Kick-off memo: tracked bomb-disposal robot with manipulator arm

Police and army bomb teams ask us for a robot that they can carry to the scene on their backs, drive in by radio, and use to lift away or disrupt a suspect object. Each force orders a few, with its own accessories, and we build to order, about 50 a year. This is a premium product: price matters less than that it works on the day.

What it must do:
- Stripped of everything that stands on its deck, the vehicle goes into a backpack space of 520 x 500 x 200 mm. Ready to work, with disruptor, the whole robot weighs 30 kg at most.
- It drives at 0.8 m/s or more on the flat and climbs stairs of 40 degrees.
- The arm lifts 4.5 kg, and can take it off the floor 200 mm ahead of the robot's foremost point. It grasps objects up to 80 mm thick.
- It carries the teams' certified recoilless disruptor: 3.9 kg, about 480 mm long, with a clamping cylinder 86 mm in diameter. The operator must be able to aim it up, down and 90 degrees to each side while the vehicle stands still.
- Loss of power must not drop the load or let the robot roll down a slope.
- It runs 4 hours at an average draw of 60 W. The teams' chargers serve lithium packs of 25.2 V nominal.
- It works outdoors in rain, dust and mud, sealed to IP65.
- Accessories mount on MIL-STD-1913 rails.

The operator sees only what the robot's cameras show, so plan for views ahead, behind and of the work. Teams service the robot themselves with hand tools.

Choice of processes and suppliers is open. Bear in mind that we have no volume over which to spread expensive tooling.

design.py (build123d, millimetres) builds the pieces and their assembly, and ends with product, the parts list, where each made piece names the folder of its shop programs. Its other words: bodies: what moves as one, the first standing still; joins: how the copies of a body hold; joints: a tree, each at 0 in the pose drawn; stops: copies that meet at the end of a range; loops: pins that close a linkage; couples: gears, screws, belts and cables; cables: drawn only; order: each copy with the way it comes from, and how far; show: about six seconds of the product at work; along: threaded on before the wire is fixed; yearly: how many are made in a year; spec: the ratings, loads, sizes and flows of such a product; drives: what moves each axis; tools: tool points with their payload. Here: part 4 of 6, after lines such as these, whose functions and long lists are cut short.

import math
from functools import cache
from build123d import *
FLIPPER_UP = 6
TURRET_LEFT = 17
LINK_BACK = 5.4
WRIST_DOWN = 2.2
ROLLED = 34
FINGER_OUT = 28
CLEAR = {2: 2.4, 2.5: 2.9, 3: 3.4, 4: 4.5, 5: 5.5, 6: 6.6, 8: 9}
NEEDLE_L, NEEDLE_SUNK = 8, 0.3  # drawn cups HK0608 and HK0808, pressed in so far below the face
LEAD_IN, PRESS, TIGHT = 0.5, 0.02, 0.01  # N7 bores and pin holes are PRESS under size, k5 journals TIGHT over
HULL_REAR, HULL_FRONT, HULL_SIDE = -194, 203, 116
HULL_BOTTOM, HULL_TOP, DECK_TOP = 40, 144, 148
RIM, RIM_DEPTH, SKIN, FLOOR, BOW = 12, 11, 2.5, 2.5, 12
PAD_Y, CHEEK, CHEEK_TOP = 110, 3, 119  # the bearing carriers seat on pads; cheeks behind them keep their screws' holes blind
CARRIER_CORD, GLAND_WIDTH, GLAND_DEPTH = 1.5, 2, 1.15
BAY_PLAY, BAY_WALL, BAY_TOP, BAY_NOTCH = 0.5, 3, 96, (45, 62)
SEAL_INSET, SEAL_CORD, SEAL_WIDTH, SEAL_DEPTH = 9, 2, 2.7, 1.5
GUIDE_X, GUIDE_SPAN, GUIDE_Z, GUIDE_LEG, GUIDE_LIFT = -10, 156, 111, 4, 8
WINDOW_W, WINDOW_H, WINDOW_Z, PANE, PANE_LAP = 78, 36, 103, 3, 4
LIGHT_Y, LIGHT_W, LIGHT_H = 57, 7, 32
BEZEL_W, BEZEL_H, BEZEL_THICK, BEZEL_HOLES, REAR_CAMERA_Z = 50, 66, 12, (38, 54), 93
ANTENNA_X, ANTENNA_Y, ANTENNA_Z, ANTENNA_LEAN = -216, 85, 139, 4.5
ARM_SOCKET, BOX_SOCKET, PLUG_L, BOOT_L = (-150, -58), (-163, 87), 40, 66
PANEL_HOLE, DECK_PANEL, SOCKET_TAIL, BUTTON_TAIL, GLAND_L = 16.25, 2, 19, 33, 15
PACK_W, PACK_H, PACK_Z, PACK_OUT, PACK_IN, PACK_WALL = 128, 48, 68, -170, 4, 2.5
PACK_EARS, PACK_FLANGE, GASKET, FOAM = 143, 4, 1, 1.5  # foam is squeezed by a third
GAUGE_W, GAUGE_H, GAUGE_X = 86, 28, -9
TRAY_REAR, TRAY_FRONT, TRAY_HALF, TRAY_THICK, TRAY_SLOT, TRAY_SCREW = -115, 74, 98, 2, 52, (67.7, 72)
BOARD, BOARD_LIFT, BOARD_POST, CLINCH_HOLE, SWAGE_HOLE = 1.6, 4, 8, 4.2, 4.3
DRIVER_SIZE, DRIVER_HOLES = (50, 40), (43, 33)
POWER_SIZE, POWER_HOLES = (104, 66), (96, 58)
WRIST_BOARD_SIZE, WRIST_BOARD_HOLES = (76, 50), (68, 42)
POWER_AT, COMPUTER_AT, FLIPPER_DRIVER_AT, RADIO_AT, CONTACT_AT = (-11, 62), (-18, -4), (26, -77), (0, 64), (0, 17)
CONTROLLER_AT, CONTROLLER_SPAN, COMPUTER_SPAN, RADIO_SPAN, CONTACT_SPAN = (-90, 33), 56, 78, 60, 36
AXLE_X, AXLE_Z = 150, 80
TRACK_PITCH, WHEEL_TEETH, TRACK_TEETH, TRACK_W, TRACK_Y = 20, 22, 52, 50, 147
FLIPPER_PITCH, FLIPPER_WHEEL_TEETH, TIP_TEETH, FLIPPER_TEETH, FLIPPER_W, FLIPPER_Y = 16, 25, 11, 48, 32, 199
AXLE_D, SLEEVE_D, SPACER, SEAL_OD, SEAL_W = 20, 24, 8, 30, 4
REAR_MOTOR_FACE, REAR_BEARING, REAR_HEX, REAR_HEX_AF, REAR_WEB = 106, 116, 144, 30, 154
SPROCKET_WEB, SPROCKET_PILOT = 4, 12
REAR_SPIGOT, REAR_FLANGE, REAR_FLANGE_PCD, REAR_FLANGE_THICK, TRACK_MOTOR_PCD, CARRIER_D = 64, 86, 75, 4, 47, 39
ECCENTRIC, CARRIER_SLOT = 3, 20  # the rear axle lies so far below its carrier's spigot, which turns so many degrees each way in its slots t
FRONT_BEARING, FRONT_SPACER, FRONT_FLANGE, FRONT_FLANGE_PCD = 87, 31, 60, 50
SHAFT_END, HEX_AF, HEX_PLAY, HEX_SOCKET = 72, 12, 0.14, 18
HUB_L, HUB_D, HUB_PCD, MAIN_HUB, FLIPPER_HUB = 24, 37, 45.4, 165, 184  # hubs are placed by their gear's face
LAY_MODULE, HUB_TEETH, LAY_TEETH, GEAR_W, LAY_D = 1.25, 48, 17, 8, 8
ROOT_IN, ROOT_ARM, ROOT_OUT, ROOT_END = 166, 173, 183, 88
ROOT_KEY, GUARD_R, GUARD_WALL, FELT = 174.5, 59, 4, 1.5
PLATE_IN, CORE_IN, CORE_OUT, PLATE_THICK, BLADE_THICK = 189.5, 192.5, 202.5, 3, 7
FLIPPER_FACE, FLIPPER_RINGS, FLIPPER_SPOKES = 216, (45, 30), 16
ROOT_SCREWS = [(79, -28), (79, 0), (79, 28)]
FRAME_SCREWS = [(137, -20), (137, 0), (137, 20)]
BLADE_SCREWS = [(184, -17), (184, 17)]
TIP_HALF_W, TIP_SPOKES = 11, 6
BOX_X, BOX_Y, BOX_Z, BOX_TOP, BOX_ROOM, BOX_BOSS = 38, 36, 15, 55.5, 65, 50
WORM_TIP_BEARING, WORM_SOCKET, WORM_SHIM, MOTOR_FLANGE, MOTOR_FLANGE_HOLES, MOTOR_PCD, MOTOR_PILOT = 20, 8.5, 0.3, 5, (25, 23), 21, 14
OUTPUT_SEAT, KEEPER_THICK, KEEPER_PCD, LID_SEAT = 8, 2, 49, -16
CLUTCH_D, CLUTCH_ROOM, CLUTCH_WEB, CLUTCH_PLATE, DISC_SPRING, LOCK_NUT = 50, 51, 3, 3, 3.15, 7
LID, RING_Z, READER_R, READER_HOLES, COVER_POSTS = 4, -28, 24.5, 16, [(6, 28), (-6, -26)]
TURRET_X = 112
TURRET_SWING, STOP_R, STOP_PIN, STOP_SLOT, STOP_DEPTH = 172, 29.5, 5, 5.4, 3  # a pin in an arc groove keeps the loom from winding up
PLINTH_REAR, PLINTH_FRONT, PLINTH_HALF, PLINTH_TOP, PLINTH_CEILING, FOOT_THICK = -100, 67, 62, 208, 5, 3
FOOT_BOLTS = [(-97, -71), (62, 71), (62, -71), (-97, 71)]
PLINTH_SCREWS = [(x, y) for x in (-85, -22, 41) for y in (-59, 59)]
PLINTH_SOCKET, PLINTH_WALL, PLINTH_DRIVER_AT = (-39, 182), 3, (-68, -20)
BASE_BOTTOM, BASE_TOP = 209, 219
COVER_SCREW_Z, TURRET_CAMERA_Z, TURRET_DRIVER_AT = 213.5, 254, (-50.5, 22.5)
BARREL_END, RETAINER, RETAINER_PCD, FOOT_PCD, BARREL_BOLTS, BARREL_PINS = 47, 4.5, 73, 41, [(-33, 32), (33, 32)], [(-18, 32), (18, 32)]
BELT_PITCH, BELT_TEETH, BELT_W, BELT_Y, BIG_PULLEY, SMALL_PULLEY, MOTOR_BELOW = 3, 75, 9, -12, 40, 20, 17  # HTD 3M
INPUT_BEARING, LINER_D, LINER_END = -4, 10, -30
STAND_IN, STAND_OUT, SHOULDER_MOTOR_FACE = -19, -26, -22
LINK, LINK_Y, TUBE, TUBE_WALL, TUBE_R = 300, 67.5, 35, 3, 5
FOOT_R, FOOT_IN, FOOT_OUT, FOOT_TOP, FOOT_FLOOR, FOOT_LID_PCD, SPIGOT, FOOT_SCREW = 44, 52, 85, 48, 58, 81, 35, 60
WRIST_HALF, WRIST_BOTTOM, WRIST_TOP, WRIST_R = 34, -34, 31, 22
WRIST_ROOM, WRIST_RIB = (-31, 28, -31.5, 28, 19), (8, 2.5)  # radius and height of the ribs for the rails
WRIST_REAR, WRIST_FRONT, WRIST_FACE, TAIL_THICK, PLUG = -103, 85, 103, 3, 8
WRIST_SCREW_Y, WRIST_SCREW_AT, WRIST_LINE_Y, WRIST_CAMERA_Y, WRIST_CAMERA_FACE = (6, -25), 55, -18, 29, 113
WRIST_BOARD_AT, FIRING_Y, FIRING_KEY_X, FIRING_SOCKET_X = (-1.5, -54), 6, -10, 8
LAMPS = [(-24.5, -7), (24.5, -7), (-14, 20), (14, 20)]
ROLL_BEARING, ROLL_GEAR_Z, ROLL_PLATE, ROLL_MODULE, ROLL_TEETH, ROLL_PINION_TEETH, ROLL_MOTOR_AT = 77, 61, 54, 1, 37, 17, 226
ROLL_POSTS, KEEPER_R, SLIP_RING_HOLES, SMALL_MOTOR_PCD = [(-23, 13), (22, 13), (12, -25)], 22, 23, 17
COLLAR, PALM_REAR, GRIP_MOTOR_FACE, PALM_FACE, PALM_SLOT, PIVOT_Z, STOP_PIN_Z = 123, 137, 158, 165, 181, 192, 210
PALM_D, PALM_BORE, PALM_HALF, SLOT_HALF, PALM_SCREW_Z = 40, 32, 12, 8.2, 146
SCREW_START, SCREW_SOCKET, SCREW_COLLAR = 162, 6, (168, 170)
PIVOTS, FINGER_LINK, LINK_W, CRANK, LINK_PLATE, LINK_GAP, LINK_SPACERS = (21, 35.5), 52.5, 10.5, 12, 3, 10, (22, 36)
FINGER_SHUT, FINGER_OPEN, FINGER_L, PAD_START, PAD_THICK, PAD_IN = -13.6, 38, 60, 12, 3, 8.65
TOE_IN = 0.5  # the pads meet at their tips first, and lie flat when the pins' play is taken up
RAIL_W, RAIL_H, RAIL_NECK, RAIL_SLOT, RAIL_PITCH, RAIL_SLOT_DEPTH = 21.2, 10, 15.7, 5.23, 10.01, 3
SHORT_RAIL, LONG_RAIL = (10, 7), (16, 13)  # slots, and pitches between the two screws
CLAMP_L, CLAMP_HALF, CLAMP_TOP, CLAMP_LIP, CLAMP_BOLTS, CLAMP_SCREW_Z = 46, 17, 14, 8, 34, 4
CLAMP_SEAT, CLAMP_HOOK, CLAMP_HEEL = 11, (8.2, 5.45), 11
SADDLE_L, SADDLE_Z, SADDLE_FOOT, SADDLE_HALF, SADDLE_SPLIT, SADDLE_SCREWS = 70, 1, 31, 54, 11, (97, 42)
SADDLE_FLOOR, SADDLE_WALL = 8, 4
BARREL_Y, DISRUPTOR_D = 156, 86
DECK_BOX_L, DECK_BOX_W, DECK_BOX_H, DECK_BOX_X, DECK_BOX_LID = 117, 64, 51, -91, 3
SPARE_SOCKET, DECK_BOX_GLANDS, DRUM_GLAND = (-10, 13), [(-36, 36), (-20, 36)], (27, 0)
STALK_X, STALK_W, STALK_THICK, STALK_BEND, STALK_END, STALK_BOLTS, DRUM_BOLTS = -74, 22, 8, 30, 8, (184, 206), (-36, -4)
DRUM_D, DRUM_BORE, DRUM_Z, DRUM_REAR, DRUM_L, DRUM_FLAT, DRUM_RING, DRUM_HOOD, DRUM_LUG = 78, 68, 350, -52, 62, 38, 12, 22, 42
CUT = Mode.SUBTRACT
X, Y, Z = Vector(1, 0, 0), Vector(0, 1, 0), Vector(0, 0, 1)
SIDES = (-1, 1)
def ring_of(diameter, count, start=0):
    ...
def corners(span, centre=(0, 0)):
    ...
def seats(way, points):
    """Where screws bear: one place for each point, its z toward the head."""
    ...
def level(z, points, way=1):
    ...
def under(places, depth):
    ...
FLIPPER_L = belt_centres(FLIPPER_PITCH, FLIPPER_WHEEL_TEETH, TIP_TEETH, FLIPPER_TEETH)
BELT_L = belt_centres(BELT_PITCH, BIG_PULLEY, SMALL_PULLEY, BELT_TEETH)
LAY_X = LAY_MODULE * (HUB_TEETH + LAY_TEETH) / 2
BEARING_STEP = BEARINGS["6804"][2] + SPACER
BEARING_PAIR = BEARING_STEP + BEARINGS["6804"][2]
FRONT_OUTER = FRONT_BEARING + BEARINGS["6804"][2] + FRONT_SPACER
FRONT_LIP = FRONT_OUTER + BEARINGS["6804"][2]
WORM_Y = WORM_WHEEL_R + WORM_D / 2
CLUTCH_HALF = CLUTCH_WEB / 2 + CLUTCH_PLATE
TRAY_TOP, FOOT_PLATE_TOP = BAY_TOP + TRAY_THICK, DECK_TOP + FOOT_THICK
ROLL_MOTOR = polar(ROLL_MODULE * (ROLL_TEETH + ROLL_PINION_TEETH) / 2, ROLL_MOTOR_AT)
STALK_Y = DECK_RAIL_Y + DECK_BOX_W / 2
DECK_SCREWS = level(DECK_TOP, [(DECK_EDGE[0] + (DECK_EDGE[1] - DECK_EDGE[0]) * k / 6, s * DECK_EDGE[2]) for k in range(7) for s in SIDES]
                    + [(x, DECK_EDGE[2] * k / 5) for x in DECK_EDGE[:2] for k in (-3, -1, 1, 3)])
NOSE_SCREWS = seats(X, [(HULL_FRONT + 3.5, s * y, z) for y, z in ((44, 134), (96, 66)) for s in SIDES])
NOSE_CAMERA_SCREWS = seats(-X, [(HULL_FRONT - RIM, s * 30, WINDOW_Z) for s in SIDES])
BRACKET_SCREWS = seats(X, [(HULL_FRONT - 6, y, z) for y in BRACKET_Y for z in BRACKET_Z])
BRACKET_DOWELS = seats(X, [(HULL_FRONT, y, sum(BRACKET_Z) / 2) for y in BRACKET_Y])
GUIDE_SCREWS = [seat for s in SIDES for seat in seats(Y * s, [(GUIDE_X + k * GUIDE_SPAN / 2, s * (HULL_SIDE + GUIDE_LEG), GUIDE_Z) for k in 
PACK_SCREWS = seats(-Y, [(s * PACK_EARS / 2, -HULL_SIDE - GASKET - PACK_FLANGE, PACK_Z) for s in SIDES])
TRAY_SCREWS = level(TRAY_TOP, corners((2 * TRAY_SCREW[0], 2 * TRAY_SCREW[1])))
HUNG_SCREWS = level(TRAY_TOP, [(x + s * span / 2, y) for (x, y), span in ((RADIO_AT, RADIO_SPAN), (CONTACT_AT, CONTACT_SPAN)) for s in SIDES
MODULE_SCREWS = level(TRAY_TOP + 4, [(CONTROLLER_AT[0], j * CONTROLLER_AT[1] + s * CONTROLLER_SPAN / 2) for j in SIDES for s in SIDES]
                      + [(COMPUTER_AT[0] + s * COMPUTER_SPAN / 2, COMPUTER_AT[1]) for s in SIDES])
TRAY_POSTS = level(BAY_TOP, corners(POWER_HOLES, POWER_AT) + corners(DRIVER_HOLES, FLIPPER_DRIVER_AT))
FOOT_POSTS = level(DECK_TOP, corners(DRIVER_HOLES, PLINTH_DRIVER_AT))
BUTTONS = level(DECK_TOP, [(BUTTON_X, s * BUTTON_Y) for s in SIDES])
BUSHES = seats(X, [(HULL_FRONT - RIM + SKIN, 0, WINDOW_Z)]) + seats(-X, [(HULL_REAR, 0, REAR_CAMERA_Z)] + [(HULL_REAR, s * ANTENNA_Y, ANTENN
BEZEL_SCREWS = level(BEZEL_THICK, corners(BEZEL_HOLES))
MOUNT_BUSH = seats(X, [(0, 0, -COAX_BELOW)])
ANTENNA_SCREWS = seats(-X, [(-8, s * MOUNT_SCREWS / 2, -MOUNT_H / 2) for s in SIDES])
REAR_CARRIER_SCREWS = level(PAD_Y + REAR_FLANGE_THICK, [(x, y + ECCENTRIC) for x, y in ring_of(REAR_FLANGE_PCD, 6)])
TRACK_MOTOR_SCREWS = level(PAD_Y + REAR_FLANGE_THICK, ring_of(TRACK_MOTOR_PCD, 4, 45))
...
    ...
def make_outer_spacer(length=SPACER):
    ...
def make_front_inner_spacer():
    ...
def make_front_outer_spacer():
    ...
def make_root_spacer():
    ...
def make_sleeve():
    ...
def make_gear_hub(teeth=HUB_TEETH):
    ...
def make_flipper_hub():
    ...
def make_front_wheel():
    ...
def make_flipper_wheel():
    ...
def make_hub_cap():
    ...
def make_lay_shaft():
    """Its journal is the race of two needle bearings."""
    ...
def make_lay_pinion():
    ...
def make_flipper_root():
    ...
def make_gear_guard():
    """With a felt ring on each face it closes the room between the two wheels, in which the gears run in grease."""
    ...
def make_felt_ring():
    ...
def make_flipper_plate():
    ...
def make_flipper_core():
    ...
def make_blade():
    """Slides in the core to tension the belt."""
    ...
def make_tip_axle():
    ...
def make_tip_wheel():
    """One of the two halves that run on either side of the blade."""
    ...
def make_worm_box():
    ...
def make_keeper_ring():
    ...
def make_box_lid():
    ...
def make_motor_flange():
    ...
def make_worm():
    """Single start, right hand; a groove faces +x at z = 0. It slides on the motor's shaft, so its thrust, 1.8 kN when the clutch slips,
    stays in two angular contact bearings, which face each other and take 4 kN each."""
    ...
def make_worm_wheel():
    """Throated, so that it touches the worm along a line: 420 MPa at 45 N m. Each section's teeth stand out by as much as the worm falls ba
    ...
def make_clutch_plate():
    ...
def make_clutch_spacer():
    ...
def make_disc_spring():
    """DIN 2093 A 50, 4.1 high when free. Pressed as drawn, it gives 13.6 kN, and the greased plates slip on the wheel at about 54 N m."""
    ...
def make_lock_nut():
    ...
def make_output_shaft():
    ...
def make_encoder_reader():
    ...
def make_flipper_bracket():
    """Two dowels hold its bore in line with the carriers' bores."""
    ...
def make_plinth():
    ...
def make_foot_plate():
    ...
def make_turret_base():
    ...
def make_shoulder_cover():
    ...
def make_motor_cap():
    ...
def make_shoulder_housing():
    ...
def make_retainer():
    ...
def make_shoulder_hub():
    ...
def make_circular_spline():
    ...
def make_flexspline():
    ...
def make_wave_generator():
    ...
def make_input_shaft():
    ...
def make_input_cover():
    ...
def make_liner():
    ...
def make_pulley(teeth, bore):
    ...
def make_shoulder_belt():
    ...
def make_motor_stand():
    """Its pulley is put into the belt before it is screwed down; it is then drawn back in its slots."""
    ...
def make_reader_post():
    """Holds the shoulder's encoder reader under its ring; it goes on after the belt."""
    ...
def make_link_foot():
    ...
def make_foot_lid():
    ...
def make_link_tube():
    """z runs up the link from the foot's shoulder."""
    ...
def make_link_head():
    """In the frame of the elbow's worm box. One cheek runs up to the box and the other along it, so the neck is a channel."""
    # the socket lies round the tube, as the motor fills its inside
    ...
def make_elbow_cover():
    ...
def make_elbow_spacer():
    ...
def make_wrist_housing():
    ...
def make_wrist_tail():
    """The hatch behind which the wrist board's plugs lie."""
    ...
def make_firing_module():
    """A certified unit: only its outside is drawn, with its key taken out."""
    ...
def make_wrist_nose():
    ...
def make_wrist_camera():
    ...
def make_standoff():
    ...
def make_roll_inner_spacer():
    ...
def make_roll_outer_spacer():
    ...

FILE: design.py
@cache
def make_finger():
    """From the inner link's pin; y points away from the other finger."""
    face, apart, knuckle = PAD_THICK - PAD_IN, PIVOTS[1] - PIVOTS[0], 20
    with BuildPart() as finger:
        raised(outline((-7, face + (FINGER_L + 7) * math.tan(math.radians(TOE_IN)), 5), (FINGER_L, face), (FINGER_L, 0, 2.5), (knuckle + 4, 13, 20), (8, apart + 7, 8), (-7, apart + 7, 6.5)), -11, 11)
        for s in SIDES:
            raised(outline((knuckle, -10), (FINGER_L + 1, -10), (FINGER_L + 1, 25), (knuckle, 25)), 8 * s, 11 * s, mode=CUT)
            raised(outline((knuckle + 3, face + 2.3, 1.6), (FINGER_L, face + 2.3, 1.6), (knuckle + 3, 10.5, 1.6)), 6 * s, 8 * s, mode=CUT)
        block(-8, 8, -10, 25, -SLOT_HALF, SLOT_HALF, CUT)
        drilled(level(11, [(0, 0), (0, apart)]), 4 - PRESS, 22)
    return finger.part


@cache
def make_finger_pad():
    """From the finger's tip, with its back on y = 0."""
    with BuildPart() as pad:
        raised(pane(PAD_START - FINGER_L, 0, -8, 8, 1), 0, PAD_THICK, SIDE_VIEW)
    return pad.part


# ==== rails and what they carry
def rail_section():
    neck, half = RAIL_NECK / 2, RAIL_W / 2
    side = [(neck, 0), (neck, 4.2), (half, 4.2 + half - neck), (half, 7.45), (half - RAIL_H + 7.45, RAIL_H)]
    return side + [(-y, z) for y, z in reversed(side)]


def make_rail(size):
    slots = size[0]
    half = (slots * RAIL_PITCH + RAIL_PITCH - RAIL_SLOT) / 2
    with BuildPart() as rail:
        raised(outline(*rail_section()), -half, half, END_VIEW)
        with GridLocations(RAIL_PITCH, 0, slots, 1):
            block(-RAIL_SLOT / 2, RAIL_SLOT / 2, -RAIL_W, RAIL_W, RAIL_H - RAIL_SLOT_DEPTH, RAIL_H, CUT)
        counterbored(rail_screws(size), 4, RAIL_H - RAIL_SLOT_DEPTH, RAIL_SLOT_DEPTH)
    return rail.part


@cache
def make_short_rail():
    return make_rail(SHORT_RAIL)


def make_long_rail():
    return make_rail(LONG_RAIL)


@cache
def make_rail_clamp():
    """Sits on the top of a MIL-STD-1913 rail; the jaw is on -y."""
    with BuildPart() as clamp:
        raised(outline((-CLAMP_SEAT, CLAMP_TOP), (-CLAMP_SEAT, 0), (CLAMP_HOOK[0] + CLAMP_HOOK[1], 0), (CLAMP_HOOK[0], -CLAMP_HOOK[1]), (CLAMP_HOOK[0], -CLAMP_LIP),
                       (CLAMP_HALF, -CLAMP_LIP), (CLAMP_HALF, CLAMP_TOP)), -CLAMP_L / 2, CLAMP_L / 2, END_VIEW)
        tapped(under([CLAMP_SCREW], CLAMP_HALF - CLAMP_SEAT), 5, 11.5)
        tapped(under(CLAMP_SCREWS, 4), 5, 9)
        drilled(level(0, [(RAIL_PITCH, 0)], -1), 5 - PRESS, 7.2)  # recoil pin
    return clamp.part


@cache
def make_clamp_jaw():
    """The screw stands midway between heel and hook, so the hook gets half its force."""
    y, z = CLAMP_HOOK
    back = CLAMP_SEAT + 0.6
    with BuildPart() as jaw:
        raised(outline((-CLAMP_HALF, -CLAMP_LIP), (-y, -CLAMP_LIP), (-y, -z), (-back, back - y - z), (-back, CLAMP_HEEL), (-CLAMP_SEAT, CLAMP_HEEL), (-CLAMP_SEAT, CLAMP_TOP - 0.5),
                       (-CLAMP_HALF, CLAMP_TOP - 0.5)), -CLAMP_L / 2 + 6, CLAMP_L / 2 - 6, END_VIEW)
        drilled([CLAMP_SCREW], CLEAR[5], CLAMP_HALF - back)
    return jaw.part


def make_saddle():
    bottom, top = WRIST_TOP + RAIL_H + CLAMP_TOP, BARREL_Y + SADDLE_SPLIT
    side = [(SADDLE_FOOT, bottom, 3), (SADDLE_FOOT, BARREL_Y - 52, 8), (SADDLE_HALF, BARREL_Y - 20, 30), (SADDLE_HALF, top)]
    with BuildPart() as saddle:
        raised(outline(*side, *((-x, *rest) for x, *rest in reversed(side))), SADDLE_Z - SADDLE_L / 2, SADDLE_Z + SADDLE_L / 2)
        drilled(level(SADDLE_Z + SADDLE_L / 2, [(0, BARREL_Y)]), DISRUPTOR_D, SADDLE_L)
        with BuildPart(mode=CUT) as well:
            raised(centred(2 * (SADDLE_FOOT - SADDLE_WALL), SADDLE_L - 2 * SADDLE_WALL, 6, (0, SADDLE_Z)), -BARREL_Y, -bottom - SADDLE_FLOOR, SIDE_VIEW)
            fillet(well.faces().sort_by(Axis.Y)[0].edges(), 4)
        drilled(moved(TOP_CLAMP, under(CLAMP_SCREWS, 4 - SADDLE_FLOOR)), 10.4, SADDLE_FLOOR)  # for the sleeves, which take the bolts' force
        drilled(under(SADDLE_CAP_SCREWS, 8), 5, 10)  # M4 inserts
    return saddle.part


def make_saddle_cap():
    bottom, ledge, arch = BARREL_Y + SADDLE_SPLIT + 1, BARREL_Y + SADDLE_SPLIT + 12, BARREL_Y + DISRUPTOR_D / 2 + 5
    side = [(SADDLE_HALF, bottom), (SADDLE_HALF, ledge, 2), (SADDLE_HALF - 9, ledge, 3), (25, arch, 20)]
    with BuildPart() as cap:
        raised(outline(*side, *((-x, *rest) for x, *rest in reversed(side))), SADDLE_Z - SADDLE_L / 2, SADDLE_Z + SADDLE_L / 2)
        drilled(level(SADDLE_Z + SADDLE_L / 2, [(0, BARREL_Y)]), DISRUPTOR_D, SADDLE_L)
        counterbored(SADDLE_CAP_SCREWS, 4, 7, 20)
    return cap.part


def make_disruptor():
    """A certified unit: only its outside is drawn."""
    with BuildPart() as unit:
        turned((0, -177), (51, -177), (55, -175), (55, -142), (78, -141), (88, -133), (92, -131), (92, -123), (90.5, -122.5), (92, -122), (92, -113), (90, -112), (90, -109), (96, -108), (96, -95), (90, -94),
               (90, -92), (94, -91), (94, -86), (DISRUPTOR_D, -84), (DISRUPTOR_D, 62, 5), (70, 63), (70, 70, 3), (54, 71, 4), (46, 100, 40), (46, 140), (54, 146), (56, 150), (56, 163), (47, 167),
               (42, 298), (38, 301), (24, 301), (24, 291), (0, 291))
        raised(Sketch([Pos(flute) * disc(2) for flute in ring_of(96.6, 72)]), -109, -94, mode=CUT)  # knurled ring
    return unit.part


def deck_box_plan():
    rear, side = DECK_BOX_L / 2, DECK_BOX_W / 2
    return outline(*mirrored((-rear, side, 4), (rear - 9, side, 4), (rear, side - 9, 4)))


def make_deck_box():
    top = DECK_BOX_H - DECK_BOX_LID
    inside = DECK_BOX.inverse()
    with BuildPart() as box:
        raised(deck_box_plan(), 0, top)
        raised(centred(DECK_BOX_L - 6, 40, 5.5) + pane(-48, 39, 2.5 - DECK_BOX_W / 2, DECK_BOX_W / 2 - 8, 5.5), 4, top, mode=CUT)
        drilled(moved(inside * DECK_CLAMP, CLAMP_SCREWS), CLEAR[5], 4)
        tapped(level(top, DECK_BOX_SCREWS), 3, 7)
        drilled(moved(inside, under(STALK_SCREWS, STALK_THICK)), 5, 9)  # M5
        drilled(BOX_GLANDS, 8, 9)  # M8
    return box.part


def make_deck_box_lid():
    with BuildPart() as lid:
        raised(deck_box_plan(), DECK_BOX_H - DECK_BOX_LID, DECK_BOX_H)
        countersunk(level(DECK_BOX_H, DECK_BOX_SCREWS), 3, DECK_BOX_LID)
        drilled(level(DECK_BOX_H, [SPARE_SOCKET]), PANEL_HOLE, DECK_BOX_LID)
    return lid.part


def make_video_encoder():
    with BuildPart() as encoder:
        raised(centred(76, 22, 2, (0, -9)), -16, 0)
    return encoder.part


def make_stalk():
    half, foot = STALK_W / 2, STALK_BOLTS[0] - 9
    with BuildPart() as stalk:
        raised(outline((STALK_X - half, foot, 4), (STALK_X + half, foot, 4), (STALK_X + half, DRUM_Z - half, STALK_BEND - half), (STALK_END, DRUM_Z - half, 4),
                       (STALK_END, DRUM_Z + half, 4), (STALK_X - half, DRUM_Z + half, STALK_BEND + half)), -STALK_Y - STALK_THICK, -STALK_Y, SIDE_VIEW)
        drilled(STALK_SCREWS, CLEAR[5], STALK_THICK)
        drilled(DRUM_SCREWS, CLEAR[4], STALK_THICK)
        drilled([KNEE_SCREW], CLEAR[6], STALK_THICK)
    return stalk.part


def make_cable_clip():
    """P-clip for a 3 mm cable; its foot lies on z = 0."""
    with BuildPart() as clip:
        raised(outline((-6, 0), (11, 0), (11, 6, 3), (5, 6, 3), (5, 1.2), (-6, 1.2)), -6, 6, SIDE_VIEW)
        drilled(seats(Y, [(8, 6, 3)]), 3.2, 12)
        post(6.4, 0, 1.2, CUT)
    return clip.part


def make_drum():
    with BuildPart() as drum:
        turned((0, 0), (DRUM_D - 8, 0), (DRUM_D, 4), (DRUM_D, DRUM_L), (DRUM_BORE + 4, DRUM_L), (DRUM_BORE + 4, DRUM_L + DRUM_RING + 4), (DRUM_BORE, DRUM_L + DRUM_RING + 4),
               (DRUM_BORE, 4), (0, 4))
        block(-DRUM_D, -DRUM_FLAT, -DRUM_D / 2, DRUM_D / 2, 0, DRUM_L, CUT)
        drilled(moved(DRUM.inverse(), under(DRUM_SCREWS, STALK_THICK)), 4, 6)  # M4
        countersunk(ZOOM_SCREWS, 3, 4)
        drilled(level(0, [DRUM_GLAND], -1), 8, 4)  # M8
    return drum.part


def make_drum_ring():
    """Its screw bears on the drum with its tip."""
    with BuildPart() as ring:
        post(DRUM_D - 2, DRUM_L, DRUM_L + DRUM_RING)
        raised(outline(*mirrored((-DRUM_LUG, 14, 2), (-DRUM_BORE / 3, 30))), DRUM_L, DRUM_L + DRUM_RING)
        post(DRUM_BORE + 4.06, DRUM_L, DRUM_L + DRUM_RING, CUT)
        drilled([RING_SCREW], 4, 8)  # M4
    return ring.part


def make_drum_hood():
    start, end = DRUM_L + DRUM_RING, DRUM_L + DRUM_RING + DRUM_HOOD
    with BuildPart() as hood:
        turned((DRUM_BORE + 4.06, start), (DRUM_D, start), (DRUM_D, end - 2), (DRUM_D - 4, end), (DRUM_BORE, end), (DRUM_BORE - 4, start + 4 + PANE), (DRUM_BORE + 4.06, start + 4 + PANE))
    return hood.part


def make_drum_window():
    with BuildPart() as window:
        post(DRUM_BORE + 3.4, 0, PANE)
    return window.part


def make_zoom_camera():
    with BuildPart() as camera:
        raised(centred(40, 40, 4), 4, 56)
        turned((0, 56), (38, 56), (38, 74), (32, 74), (32, 72), (0, 72))
        drilled(under(ZOOM_SCREWS, 4), 3, 7)
    return camera.part


# ==== where everything stands
def up(z):
    return Pos(0, 0, z)


def each(frames, places):
    return [f * place for f in frames for place in places]


def stack(frames, *levels):
    return each(frames, [up(z) for z in levels])


REAR, FRONT = ([axle(x, s) for s in SIDES] for x in (-AXLE_X, AXLE_X))
SPROCKETS, FLIPPERS = ([axle(x, s, FLIPPER_UP) for s in SIDES] for x in (-AXLE_X, AXLE_X))
MAIN_TRACKS, FLIPPER_TRACKS = stack(REAR[:1], TRACK_Y, -TRACK_Y), stack(FLIPPERS, FLIPPER_Y)
HUBS = each(FLIPPERS, [up(MAIN_HUB) * FLIP, up(FLIPPER_HUB)])
LAYS, TIPS = each(FLIPPERS, [Pos(LAY_X, 0)]), each(FLIPPERS, [Pos(FLIPPER_L, 0, FLIPPER_Y) * Rot(0, 0, 180)])
TIP_HALVES = each(TIPS, [Pos(), FLIP])
PLINTH = Pos(TURRET_X, 0, 0)
TURRET = PLINTH * Rot(0, 0, TURRET_LEFT)
SHOULDER = TURRET * SHOULDER_AXIS
FOOT = SHOULDER * Rot(0, 0, -LINK_BACK)
TUBE_FOOT = FOOT * frame((0, -FOOT_TOP, LINK_Y), X, -Y)
ELBOW_BOX = TUBE_FOOT * frame((WORM_Y, 0, LINK - FOOT_TOP), Z, -Y)
BOXES = [FLIPPER_BOX, PLINTH * up(TURRET_BOX_Z), ELBOW_BOX]
OUTPUTS = [box * Rot(0, 0, turn) for box, turn in zip(BOXES, (FLIPPER_UP, TURRET_LEFT, -90 - LINK_BACK - WRIST_DOWN))]
WORMS, WORM_MOTORS = each(BOXES, [frame((0, WORM_Y, 0), -Y, X)]), each(BOXES, [WORM_FLANGE])
READERS = each(BOXES, [LID_READER]) + [TURRET * POST_READER]
BELT = SHOULDER * up(BELT_Y) * Rot(0, 0, 180 - MOTOR_BELOW)
MOTOR_PULLEY = BELT * Pos(BELT_L, 0)
WRIST = OUTPUTS[2] * WRIST_OUTPUT.inverse()
GRIPPER = WRIST * Rot(0, 0, ROLLED)
PINION_TURN = ROLL_MOTOR_AT + 180 + (180 - (ROLLED - ROLL_MOTOR_AT) * ROLL_TEETH) / ROLL_PINION_TEETH
ROLL_PINION = WRIST * Pos(*ROLL_MOTOR) * Rot(0, 0, PINION_TURN)
GRIP_DRIVE = GRIPPER * up(GRIP_MOTOR_FACE)
JAW_PLANES = [GRIPPER * Rot(0, 0, turn) * Location(GRIP_VIEW) for turn in (0, 180)]
INNER_LINKS, OUTER_LINKS = (each(JAW_PLANES, [Pos(PIVOT_Z, x) * Rot(0, 0, FINGER_OUT)]) for x in PIVOTS)
FINGERS = each(INNER_LINKS, [Pos(FINGER_LINK, 0) * Rot(0, 0, -FINGER_OUT)])
THRUST_BEARINGS = [GRIPPER * up(SCREW_COLLAR[1]), GRIPPER * up(SCREW_COLLAR[0]) * FLIP]

BEZELS = [REAR_BEZEL, TURRET * TURRET_BEZEL]
ANTENNAS = each(ANTENNA_MOUNTS, [Pos(ANTENNA_X - HULL_REAR, 0, 0)])
SOCKETS = level(DECK_TOP, [ARM_SOCKET, BOX_SOCKET]) + [PLINTH * PLINTH_INLET, DECK_BOX * Pos(*SPARE_SOCKET, DECK_BOX_H)]
SOCKET_NUTS = [place * up(-wall) * FLIP for place, wall in zip(SOCKETS, (DECK_PANEL, DECK_PANEL, PLINTH_WALL, DECK_BOX_LID))]
GLANDS = moved(DECK_BOX, BOX_GLANDS) + moved(DRUM, level(0, [DRUM_GLAND], -1))
CLAMPS = [DECK_CLAMP, WRIST * TOP_CLAMP]
SADDLE_BOLTS = moved(CLAMPS[1], under(CLAMP_SCREWS, 4 - SADDLE_FLOOR))
WRIST_BOARD = WRIST * frame((WRIST_BOARD_AT[0], WRIST_ROOM[2] + BOARD_LIFT, WRIST_BOARD_AT[1]), Z, Y)
DRIVERS = [Pos(*FLIPPER_DRIVER_AT, BAY_TOP + BOARD_POST), PLINTH * Pos(*PLINTH_DRIVER_AT, DECK_TOP + BOARD_POST), TURRET * Pos(*TURRET_DRIVER_AT, BASE_TOP + BOARD_LIFT)]
POWER = Pos(*POWER_AT, BAY_TOP + BOARD_POST)
BOARD_HOLES = moved(POWER, level(0, corners(POWER_HOLES))) + each(DRIVERS, level(0, corners(DRIVER_HOLES)))
KNEE_CLIP = frame((STALK_KNEE[0], STALK_Y + STALK_THICK, STALK_KNEE[1]), -X, Y)
NOSE_FACE = frame((HULL_FRONT, 0, WINDOW_Z), Y, X)

if __name__ == "__main__":
    assembly = Compound(children=[
        Pos() * make_hull(),  # Hull-1
        up(HULL_TOP - SEAL_DEPTH + SEAL_CORD / 2) * make_deck_seal(),  # Deck seal-1
        Pos() * make_deck(),  # Deck-1
        *[place * make_button_screw(4, 10) for place in DECK_SCREWS],  # Deck screw
        *[place * make_button() for place in BUTTONS],  # Push button
        *[place * FLIP * make_panel_nut(1, 2.5) for place in under(BUTTONS, DECK_PANEL)],  # Button nut
        *[place * make_socket() for place in SOCKETS[::2]],  # Arm socket
        *[place * make_socket() for place in SOCKETS[1::2]],  # Socket
        *[place * make_panel_nut(1.5, 2.8) for place in SOCKET_NUTS],  # Socket nut
        *[place * make_cable_bush() for place in BUSHES + each(ANTENNA_MOUNTS, MOUNT_BUSH)],  # Cable bush
        *[place * make_gland() for place in GLANDS],  # Cable gland
        SOCKETS[0] * make_plug(),  # Arm plug-1
        SOCKETS[1] * make_plug(),  # Plug-1
        SOCKETS[2] * make_booted_plug(),  # Booted plug-1
        SOCKETS[3] * make_dust_cap(),  # Dust cap-1
        Pos() * make_nose(),  # Nose frame-1
        Pos() * make_nose_gasket(),  # Nose gasket-1
        NOSE_FACE * make_nose_window(),  # Nose window-1
        *[NOSE_FACE * Pos(s * LIGHT_Y, 0) * make_light_bar() for s in SIDES],  # Light bar
        *[place * make_cap_screw(4, 10) for place in NOSE_SCREWS],  # Nose screw
        NOSE_FACE * up(SKIN - RIM) * make_nose_camera(),  # Nose camera-1
        *[place * make_cap_screw(3, 8) for place in NOSE_CAMERA_SCREWS],  # Nose camera screw
        *[place * make_bezel() for place in BEZELS],  # Camera bezel
        *[place * make_camera() for place in BEZELS],  # Camera
        *[place * make_button_screw(3, 20) for place in each(BEZELS, BEZEL_SCREWS)],  # Bezel screw
        *[place * make_antenna_mount() for place in ANTENNA_MOUNTS],  # Antenna mount
        *[place * make_cap_screw(4, 16) for place in each(ANTENNA_MOUNTS, ANTENNA_SCREWS)],  # Antenna mount screw
        *[place * make_antenna_base() for place in ANTENNAS],  # Antenna base
        *[place * make_antenna_stem() for place in ANTENNAS],  # Antenna stem
        *[place * make_antenna_nut() for place in ANTENNAS],  # Antenna nut
        *[place * make_antenna_whip() for place in ANTENNAS],  # Antenna whip
        Pos() * make_battery_case(),  # Battery case-1
        Pos() * make_cell_pack(),  # Cell pack-1
        Pos() * make_battery_cap(),  # Battery cap-1
        Pos() * make_battery_plug(),  # Battery plug-1
        frame((GAUGE_X, PACK_OUT + 1.5, PACK_Z), X, -Y) * make_gauge(),  # Charge gauge-1
        Pos() * make_battery_gasket(),  # Battery gasket-1
        *[place * make_ring(4.3, 8, GASKET + PACK_FLANGE) for place in under(PACK_SCREWS, GASKET + PACK_FLANGE)],  # Battery spacer
        *[place * make_battery_screw() for place in PACK_SCREWS],  # Battery screw
        Pos() * make_tray(),  # Tray-1
        *[place * make_ring(3, CLINCH_HOLE, BOARD_POST) for place in TRAY_POSTS + moved(PLINTH, FOOT_POSTS)],  # Board post
        *[place * FLIP * make_clinch_nut() for place in under(MODULE_SCREWS, 4 + TRAY_THICK)],  # Clinch nut
        *[place * make_cap_screw(3, 8) for place in TRAY_SCREWS],  # Tray screw
        Pos(*RADIO_AT, BAY_TOP) * make_radio(),  # Radio-1
        Pos(*CONTACT_AT, BAY_TOP) * make_contact_block(),  # Contact block-1
        *[place * make_button_screw(3, 8) for place in HUNG_SCREWS],  # Underslung screw
        *[Pos(CONTROLLER_AT[0], s * CONTROLLER_AT[1], TRAY_TOP) * Rot(0, 0, 90) * make_module(CONTROLLER_SPAN, 40, 20) for s in SIDES],  # Track controller
        Pos(*COMPUTER_AT, TRAY_TOP) * make_module(COMPUTER_SPAN, 54, 26),  # Computer-1
        *[place * make_button_screw(3, 8) for place in MODULE_SCREWS],  # Module screw
        POWER * make_power_board(),  # Power board-1
        *[place * make_driver_board() for place in DRIVERS],  # Driver board
        *[place * make_ring(3.2, 6, BOARD_LIFT) for place in under(BOARD_HOLES[12:], BOARD_LIFT)],  # Board spacer
        *[place * make_button_screw(3, 8) for place in stack(BOARD_HOLES[:12], BOARD)],  # Board screw
        *[place * make_button_screw(3, 10) for place in stack(BOARD_HOLES[12:], BOARD)],  # Turret board screw
        WRIST_BOARD * make_wrist_board(),  # Wrist board-1
        *[WRIST_BOARD * place * make_swaged_post() for place in level(-BOARD_LIFT, corners(WRIST_BOARD_HOLES))],  # Swaged post
        *[WRIST * place * make_sunk_screw(3, 8) for place in WRIST_BOARD_SCREWS],  # Wrist board screw
        *[Pos(GUIDE_X, s * HULL_SIDE) * Rot(0, 0, 90 - 90 * s) * make_track_guide() for s in SIDES],  # Track guide
        *[place * make_ring(4.3, 9, 0.8) for place in GUIDE_SCREWS],  # Guide washer
        *[place * make_button_screw(4, 10) for place in stack(GUIDE_SCREWS, 0.8)],  # Guide screw
        *[place * make_main_track() for place in MAIN_TRACKS],  # Main track
        *[place * make_main_cord() for place in each(MAIN_TRACKS, cord_places(TRACK_W))],  # Main track cord

        *[place * make_rear_carrier() for place in REAR_CARRIERS],  # Rear carrier
        *[place * make_o_ring(REAR_SPIGOT, CARRIER_CORD) for place in each(REAR_CARRIERS, [Pos(0, ECCENTRIC, PAD_Y - GLAND_DEPTH / 2)])],  # Rear carrier seal
        *[place * make_ring(4.3, 9, 0.8) for place in each(REAR_CARRIERS, REAR_CARRIER_SCREWS)],  # Rear carrier washer
        *[place * make_cap_screw(4, 10) for place in each(REAR_CARRIERS, stack(REAR_CARRIER_SCREWS, 0.8))],  # Rear carrier screw
        *[place * Rot(0, 0, 45) * make_motor_case(56, 102, 45, 31.96, TRACK_MOTOR_PCD, 4, 12) for place in stack(REAR, REAR_MOTOR_FACE)],  # Track motor
        *[place * make_motor_shaft(12, 25, True) for place in stack(SPROCKETS, REAR_MOTOR_FACE)],  # Track motor shaft
        *[place * make_ring(4.1, 7.2, 1) for place in each(REAR, TRACK_MOTOR_SCREWS)],  # Sealing washer
        *[place * make_cap_screw(4, 16) for place in each(REAR, stack(TRACK_MOTOR_SCREWS, 1))],  # Track motor screw
        *[place * make_rear_axle() for place in SPROCKETS],  # Rear axle
        *[place * make_inner_ring("6804") for place in stack(REAR, REAR_BEARING, REAR_BEARING + BEARING_STEP)],  # Rear bearing inner ring
        *[place * make_outer_ring("6804") for place in stack(REAR, REAR_BEARING, REAR_BEARING + BEARING_STEP)],  # Rear bearing outer ring
        *[place * make_circlip(19, 24, 24.5) for place in stack(REAR, REAR_BEARING - 1.2)],  # Axle circlip
        *[place * make_sprocket() for place in SPROCKETS],  # Sprocket
        *[place * make_ring(8.4, 16, 1.6) for place in stack(REAR, REAR_WEB + SPROCKET_WEB)],  # Sprocket washer
        *[place * make_cap_screw(8, 16) for place in stack(REAR, REAR_WEB + SPROCKET_WEB + 1.6)],  # Sprocket screw

        *[place * make_front_carrier() for place in FRONT],  # Front carrier
        *[place * make_o_ring(CARRIER_D, CARRIER_CORD) for place in stack(FRONT, PAD_Y - GLAND_DEPTH / 2)],  # Front carrier seal
        *[place * make_cap_screw(4, 10) for place in each(FRONT, FRONT_CARRIER_SCREWS)],  # Front carrier screw
        *[place * make_inner_ring("6804") for place in stack(FRONT, FRONT_BEARING, FRONT_OUTER)],  # Front bearing inner ring
        *[place * make_outer_ring("6804") for place in stack(FRONT, FRONT_BEARING, FRONT_OUTER)],  # Front bearing outer ring
        *[place * make_circlip(29, 33.7, 29) for place in stack(FRONT, FRONT_BEARING - 1.2)],  # Carrier circlip
        *[place * make_shaft_seal(SLEEVE_D, SEAL_OD) for place in stack(REAR, REAR_HEX - 5) + stack(FRONT, FRONT_LIP + 1)],  # Axle seal
        *[place * make_inner_spacer() for place in stack(REAR, REAR_BEARING + 7) + stack(HUBS, HUB_L - BEARING_STEP)],  # Inner spacer
        *[place * make_outer_spacer() for place in stack(REAR, REAR_BEARING + 7, REAR_BEARING - SPACER) + stack(HUBS, HUB_L - BEARING_STEP)],  # Outer spacer
        *[place * make_front_inner_spacer() for place in stack(FRONT, FRONT_BEARING + 7)],  # Front inner spacer
        *[place * make_front_outer_spacer() for place in stack(FRONT, FRONT_BEARING + 7)],  # Front outer spacer
        *[place * make_half_shaft() for place in FLIPPERS],  # Half shaft
        FLIPPERS[0] * make_cross_shaft(),  # Cross shaft-1
        *[FLIPPERS[0] * seats(Y, [(0, HEX_AF / 2 + 6, -s * (SHAFT_END + 6))])[0] * make_set_screw(4, 6) for s in SIDES],  # Cross shaft screw
        *[place * make_sleeve() for place in stack(FRONT, FRONT_LIP)],  # Sleeve
        *[place * make_gear_hub() for place in HUBS[::2]],  # Gear hub
        *[place * Rot(0, 0, 180) * make_flipper_hub() for place in HUBS[1::2]],  # Flipper hub
        *[place * make_inner_ring("6804") for place in stack(HUBS, HUB_L - BEARING_PAIR, HUB_L - 7)],  # Hub bearing inner ring
        *[place * make_outer_ring("6804") for place in stack(HUBS, HUB_L - BEARING_PAIR, HUB_L - 7)],  # Hub bearing outer ring
        *[place * make_tapping_screw(2.9, 13) for place in each(HUBS, HUB_SCREWS)],  # Hub screw
        *[place * make_root_spacer() for place in stack(FRONT, ROOT_IN - 3, ROOT_OUT)],  # Root spacer
        *[place * make_front_wheel() for place in FLIPPERS],  # Front wheel
        *[place * make_flipper_wheel() for place in FLIPPERS],  # Flipper wheel
        *[place * make_hub_cap() for place in FRONT],  # Hub cap
        *[place * make_button_screw(8, 16) for place in stack(FRONT, FLIPPER_FACE - 3)],  # Hub cap screw
        *[place * Pos(AXLE_D / 2 - 3.5, 0, ROOT_KEY) * make_key() for place in FLIPPERS],  # Key
        *[place * make_flipper_root() for place in FLIPPERS],  # Flipper root
        *[place * make_gear_guard() for place in FLIPPERS],  # Gear guard
        *[place * make_felt_ring() for place in stack(FLIPPERS, ROOT_ARM - FELT, ROOT_OUT)],  # Felt ring
        *[place * make_needle_bearing(LAY_D) for place in stack(LAYS, ROOT_IN + NEEDLE_SUNK, ROOT_OUT - NEEDLE_L - NEEDLE_SUNK)],  # Lay shaft bearing
        *[place * make_lay_shaft() for place in LAYS],  # Lay shaft
        *[place * make_lay_pinion() for place in LAYS],  # Lay pinion
        *[place * make_e_clip(6) for place in stack(LAYS, FLIPPER_HUB + GEAR_W + 0.15)],  # E-clip
        *[place * make_flipper_plate() for place in stack(FLIPPERS, PLATE_IN, CORE_OUT)],  # Flipper plate
        *[place * make_flipper_core() for place in FLIPPERS],  # Flipper core
        *[place * make_ring(4.3, 8, CORE_OUT - CORE_IN) for place in each(FLIPPERS, level(CORE_IN, ROOT_SCREWS + FRAME_SCREWS))],  # Core spacer
        *[place * make_ring(4.3, 8, CORE_OUT - BLADE_THICK - CORE_IN) for place in each(FLIPPERS, level(CORE_IN, BLADE_SCREWS))],  # Blade spacer
        *[place * make_button_screw(4, 25) for place in each(FLIPPERS, level(CORE_OUT + PLATE_THICK, ROOT_SCREWS))],  # Root screw
        *[place * make_button_screw(4, 20) for place in each(FLIPPERS, level(CORE_OUT + PLATE_THICK, FRAME_SCREWS + BLADE_SCREWS))],  # Flipper screw
        *[place * make_nut(4, 7, 3.2) for place in each(FLIPPERS, level(PLATE_IN, FRAME_SCREWS + BLADE_SCREWS, -1))],  # Flipper nut
        *[place * make_blade() for place in FLIPPERS],  # Tension blade
        *[place * make_inner_ring("608") for place in stack(TIPS, -BLADE_THICK / 2)],  # Tip bearing inner ring
        *[place * make_outer_ring("608") for place in stack(TIPS, -BLADE_THICK / 2)],  # Tip bearing outer ring
        *[place * make_tip_axle() for place in TIPS],  # Tip axle
        *[place * make_tip_wheel() for place in TIP_HALVES],  # Tip wheel
        *[place * make_ring(4.3, 12, 1) for place in stack(TIP_HALVES, TIP_HALF_W + 1)],  # Tip washer
        *[place * make_button_screw(4, 8) for place in stack(TIP_HALVES, TIP_HALF_W + 2)],  # Tip screw
        *[place * make_flipper_track() for place in FLIPPER_TRACKS],  # Flipper track
        *[place * make_flipper_cord() for place in each(FLIPPER_TRACKS, cord_places(FLIPPER_W))],  # Flipper track cord
        FLIPPER_BOX * make_flipper_bracket(),  # Flipper bracket-1
        *[place * make_cap_screw(4, 12) for place in BRACKET_SCREWS],  # Bracket screw
        *[place * make_pin(4, 16) for place in under(BRACKET_DOWELS, RIM + 6)],  # Bracket dowel

        *[place * make_worm_box() for place in BOXES],  # Worm box
        *[place * make_sunk_screw(4, 12) for place in each(BOXES, BOX_SCREWS)],  # Box screw
        *[place * make_box_lid() for place in BOXES],  # Box lid
        *[place * make_sunk_screw(4, 12) for place in each(BOXES, LID_SCREWS)],  # Box lid screw
        *[place * make_motor_flange() for place in WORM_MOTORS],  # Motor flange
        *[place * make_cap_screw(3, 10) for place in each(WORM_MOTORS, FLANGE_SCREWS)],  # Flange screw
        WORM_MOTORS[0] * make_motor_case(28, 78, 30, MOTOR_PILOT - 0.04, MOTOR_PCD, 3, 6),  # Flipper motor-1
        WORM_MOTORS[0] * make_motor_shaft(6, 13),  # Flipper motor shaft-1
        *[place * make_motor_case(28, 53, 26, MOTOR_PILOT - 0.04, MOTOR_PCD, 3, 6) for place in WORM_MOTORS[1:]],  # Arm motor
        *[place * make_motor_shaft(6, 13) for place in WORM_MOTORS[1:]],  # Arm motor shaft
        *[place * make_sunk_screw(3, 10) for place in each(WORM_MOTORS, level(MOTOR_FLANGE, MOTOR_SCREWS))],  # Motor screw
        *[place * make_worm() for place in WORMS],  # Worm
        *[place * make_inner_ring("7901") for place in stack(WORMS, WORM_SHIM - BOX_X)],  # Worm bearing inner ring
        *[place * make_outer_ring("7901") for place in stack(WORMS, WORM_SHIM - BOX_X)],  # Worm bearing outer ring
        *[place * make_inner_ring("708") for place in stack(WORMS, WORM_TIP_BEARING)],  # Worm tip bearing inner ring
        *[place * make_outer_ring("708") for place in stack(WORMS, WORM_TIP_BEARING)],  # Worm tip bearing outer ring
        *[place * make_ring(17, 24, WORM_SHIM) for place in stack(WORMS, -BOX_X)],  # Worm shim
        *[place * make_output_shaft() for place in OUTPUTS],  # Output shaft
        *[place * make_inner_ring("roller 25") for place in stack(BOXES, OUTPUT_SEAT)],  # Output bearing inner ring
        *[place * make_outer_ring("roller 25") for place in stack(BOXES, OUTPUT_SEAT)],  # Output bearing outer ring
        *[place * make_shaft_seal(28, 35) for place in stack(BOXES, OUTPUT_SEAT + 8) + [WRIST * up(WRIST_FACE - SEAL_W)]],  # Output seal
        *[place * make_keeper_ring() for place in BOXES],  # Keeper ring
        *[place * make_sunk_screw(2.5, 6) for place in each(BOXES, KEEPER_SCREWS)],  # Keeper ring screw
        *[place * make_clutch_spacer() for place in stack(BOXES, CLUTCH_HALF)],  # Clutch spacer
        *[place * make_clutch_plate() for place in stack(OUTPUTS, CLUTCH_HALF - CLUTCH_PLATE, -CLUTCH_HALF)],  # Clutch plate
        *[place * make_worm_wheel() for place in BOXES],  # Worm wheel
        *[place * make_disc_spring() for place in stack(BOXES, -CLUTCH_HALF - DISC_SPRING)],  # Disc spring
        *[place * make_lock_nut() for place in stack(BOXES, -CLUTCH_HALF - DISC_SPRING - LOCK_NUT)],  # Lock nut
        *[place * make_inner_ring("6804") for place in stack(BOXES, LID_SEAT - 7)],  # Lid bearing inner ring
        *[place * make_outer_ring("6804") for place in stack(BOXES, LID_SEAT - 7)],  # Lid bearing outer ring
        *[place * make_ring(20 - PRESS, 38, 3) for place in stack(BOXES, RING_Z)],  # Encoder ring
        OUTPUTS[1] * up(RING_Z - 1) * make_ring(10, HEX_AF, 60),  # Turret liner-1
        OUTPUTS[2] * up(RING_Z - 1) * make_ring(10, HEX_AF, 70),  # Elbow liner-1
        *[place * make_encoder_reader() for place in READERS[:3]],  # Encoder reader
        *[place * make_cap_screw(2.5, 10) for place in each(READERS, READER_SCREWS)],  # Reader screw

        PLINTH * make_plinth(),  # Plinth-1
        PLINTH * make_foot_plate(),  # Foot plate-1
        *[PLINTH * place * make_sunk_screw(3, 10) for place in level(DECK_TOP, PLINTH_SCREWS, -1)],  # Plinth screw
        *[PLINTH * place * make_thumb_screw() for place in level(FOOT_PLATE_TOP, FOOT_BOLTS[:2])],  # Thumb screw
        *[PLINTH * place * make_button_screw(6, 10) for place in level(FOOT_PLATE_TOP, FOOT_BOLTS[2:])],  # Foot bolt
        TURRET * make_turret_base(),  # Turret base-1
        *[TURRET * place * make_sunk_screw(4, 10) for place in TURRET_SCREWS],  # Turret screw
        *[OUTPUTS[1] * place * make_pin(4, 10) for place in under(OUTPUT_DOWELS, 5)],  # Turret dowel
        TURRET * Pos(STOP_R, 0, PLINTH_TOP - STOP_DEPTH + 0.3) * make_pin(STOP_PIN, 12),  # Turret stop pin-1
        TURRET * make_shoulder_cover(),  # Shoulder cover-1
        *[TURRET * place * make_button_screw(3, 8) for place in COVER_SCREWS],  # Cover screw
        *[place * make_insert(3, 6) for place in moved(BEZELS[1], under(BEZEL_SCREWS, BEZEL_THICK))],  # Cover insert
        TURRET * MOTOR_CAP * make_motor_cap(),  # Motor cap-1
        *[TURRET * MOTOR_CAP * place * make_tapping_screw(2.2, 9.5) for place in CAP_SCREWS],  # Motor cap screw
        TURRET * make_motor_stand(),  # Motor stand-1
        *[TURRET * place * make_ring(4.3, 9, 0.8) for place in STAND_SCREWS],  # Stand washer
        *[TURRET * place * make_cap_screw(4, 10) for place in stack(STAND_SCREWS, 0.8)],  # Stand screw
        TURRET * make_reader_post(),  # Reader post-1
        *[TURRET * place * make_button_screw(3, 8) for place in POST_SCREWS],  # Reader post screw
        TURRET * STAND_MOTOR * make_motor_case(26, 67, 20, MOTOR_PILOT - 0.04, MOTOR_PCD, 3, 6),  # Shoulder motor-1
        MOTOR_PULLEY * up(SHOULDER_MOTOR_FACE - BELT_Y) * Rot(0, 0, 90) * make_motor_shaft(6, 18),  # Shoulder motor shaft-1
        *[TURRET * STAND_MOTOR * place * make_sunk_screw(3, 8) for place in level(3, MOTOR_SCREWS)],  # Shoulder motor screw
        MOTOR_PULLEY * Rot(0, 0, 90) * make_pulley(SMALL_PULLEY, 6),  # Motor pulley-1
        BELT * Rot(0, 0, 90) * make_pulley(BIG_PULLEY, 15),  # Input pulley-1
        *[place * seats(Y, [(0, r + 5, 0)])[0] * make_set_screw(3, 5) for place, r in ((MOTOR_PULLEY, 2.5), (BELT, 7.5))],  # Pulley set screw
        BELT * make_shoulder_belt(),  # Shoulder belt-1
        SHOULDER * make_shoulder_housing(),  # Shoulder housing-1
        *[SHOULDER * place * make_cap_screw(6, 25) for place in BARREL_SCREWS],  # Housing bolt
        *[SHOULDER * place * make_pin(5, 16) for place in under(BARREL_DOWELS, 6)],  # Housing dowel
        SHOULDER * make_circular_spline(),  # Circular spline-1
        FOOT * make_flexspline(),  # Flexspline-1
        SHOULDER * make_wave_generator(),  # Wave generator-1
        *[SHOULDER * place * make_cap_screw(3, 16) for place in SPLINE_SCREWS],  # Spline screw
        *[FOOT * place * make_cap_screw(5, 12) for place in CUP_SCREWS],  # Flexspline screw
        *[SHOULDER * place * make_sunk_screw(3, 10) for place in WAVE_SCREWS],  # Wave generator screw
        SHOULDER * make_input_shaft(),  # Input shaft-1
        SHOULDER * make_input_cover(),  # Input cover-1
        *[place * make_inner_ring("6802") for place in stack([SHOULDER], INPUT_BEARING, INPUT_BEARING + 5)],  # Input bearing inner ring
        *[place * make_outer_ring("6802") for place in stack([SHOULDER], INPUT_BEARING, INPUT_BEARING + 5)],  # Input bearing outer ring
        SHOULDER * up(BARREL_END - 8) * make_inner_ring("roller 50"),  # Shoulder bearing inner ring-1
        SHOULDER * up(BARREL_END - 8) * make_outer_ring("roller 50"),  # Shoulder bearing outer ring-1
        SHOULDER * make_retainer(),  # Bearing retainer-1
        *[SHOULDER * place * make_sunk_screw(2.5, 10) for place in RETAINER_SCREWS],  # Retainer screw
        SHOULDER * up(BARREL_END + 0.3) * make_shaft_seal(54, 62),  # Shoulder seal-1
        FOOT * make_shoulder_hub(),  # Shoulder hub-1
        *[FOOT * place * make_pin(5, 12) for place in under(FOOT_DOWELS, 6)],  # Shoulder dowel
        FOOT * make_liner(),  # Cable liner-1

        FOOT * up(LINER_END) * make_ring(LINER_D + 0.04, 38, 3),  # Shoulder encoder ring-1
        READERS[3] * make_encoder_reader(),  # Shoulder encoder reader-1

        FOOT * make_link_foot(),  # Link foot-1
        *[FOOT * place * make_cap_screw(4, 16) for place in FOOT_SCREWS],  # Link foot screw
        FOOT * make_foot_lid(),  # Foot lid-1
        *[FOOT * place * make_button_screw(3, 8) for place in FOOT_LID_SCREWS],  # Foot lid screw
        TUBE_FOOT * make_link_tube(),  # Link tube-1
        *[TUBE_FOOT * place * make_button_screw(4, 10) for place in TUBE_SCREWS],  # Tube screw
        *[TUBE_FOOT * place * make_sunk_screw(3, 10) for place in TUBE_SUNK_SCREWS],  # Tube side screw
        ELBOW_BOX * make_link_head(),  # Link head-1
        *[ELBOW_BOX * place * make_sunk_screw(3, 6) for place in SOCKET_SCREWS],  # Link head screw
        ELBOW_BOX * make_elbow_cover(),  # Elbow cover-1
        *[ELBOW_BOX * place * make_cap_screw(3, 8) for place in ELBOW_COVER_SCREWS],  # Elbow cover screw
        OUTPUTS[2] * make_elbow_spacer(),  # Elbow spacer-1
        *[OUTPUTS[2] * place * make_sunk_screw(4, 20) for place in OUTPUT_BOLTS],  # Elbow bolt
        *[OUTPUTS[2] * place * make_pin(4, 16) for place in under(OUTPUT_DOWELS, 5)],  # Elbow dowel

        WRIST * make_wrist_housing(),  # Wrist housing-1
        WRIST * make_wrist_tail(),  # Wrist tail-1
        WRIST * make_wrist_nose(),  # Wrist nose-1
        *[WRIST * place * make_button_screw(3, 8) for place in TAIL_SCREWS + NOSE_CAP_SCREWS],  # Wrist screw
        *[WRIST * place * make_sunk_screw(3, 10) for place in TAIL_SUNK_SCREWS + NOSE_SUNK_SCREWS],  # Wrist top screw
        WRIST * up(WRIST_REAR) * make_firing_module(),  # Firing module-1
        WRIST * Pos(FIRING_KEY_X, FIRING_Y, WRIST_REAR - TAIL_THICK) * FLIP * make_nut(12, 14, 2.5),  # Firing module nut-1
        WRIST * Pos(0, WRIST_CAMERA_Y, WRIST_CAMERA_FACE - 14) * make_wrist_camera(),  # Wrist camera-1
        *[WRIST * place * make_lamp() for place in level(WRIST_FACE - 9, LAMPS)],  # Lamp
        *[place * make_inner_ring("6805") for place in stack([WRIST], ROLL_BEARING, ROLL_BEARING + BEARING_STEP)],  # Roll bearing inner ring
        *[place * make_outer_ring("6805") for place in stack([WRIST], ROLL_BEARING, ROLL_BEARING + BEARING_STEP)],  # Roll bearing outer ring
        WRIST * up(ROLL_BEARING + 7) * make_roll_inner_spacer(),  # Roll inner spacer-1
        WRIST * up(ROLL_BEARING + 7) * make_roll_outer_spacer(),  # Roll outer spacer-1
        *[WRIST * place * make_ring(4.3, 9, 0.8) for place in KEEPERS],  # Keeper washer
        *[WRIST * place * make_button_screw(4, 8) for place in stack(KEEPERS, 0.8)],  # Keeper screw
        *[WRIST * place * make_standoff() for place in level(ROLL_BEARING, ROLL_POSTS, -1)],  # Standoff
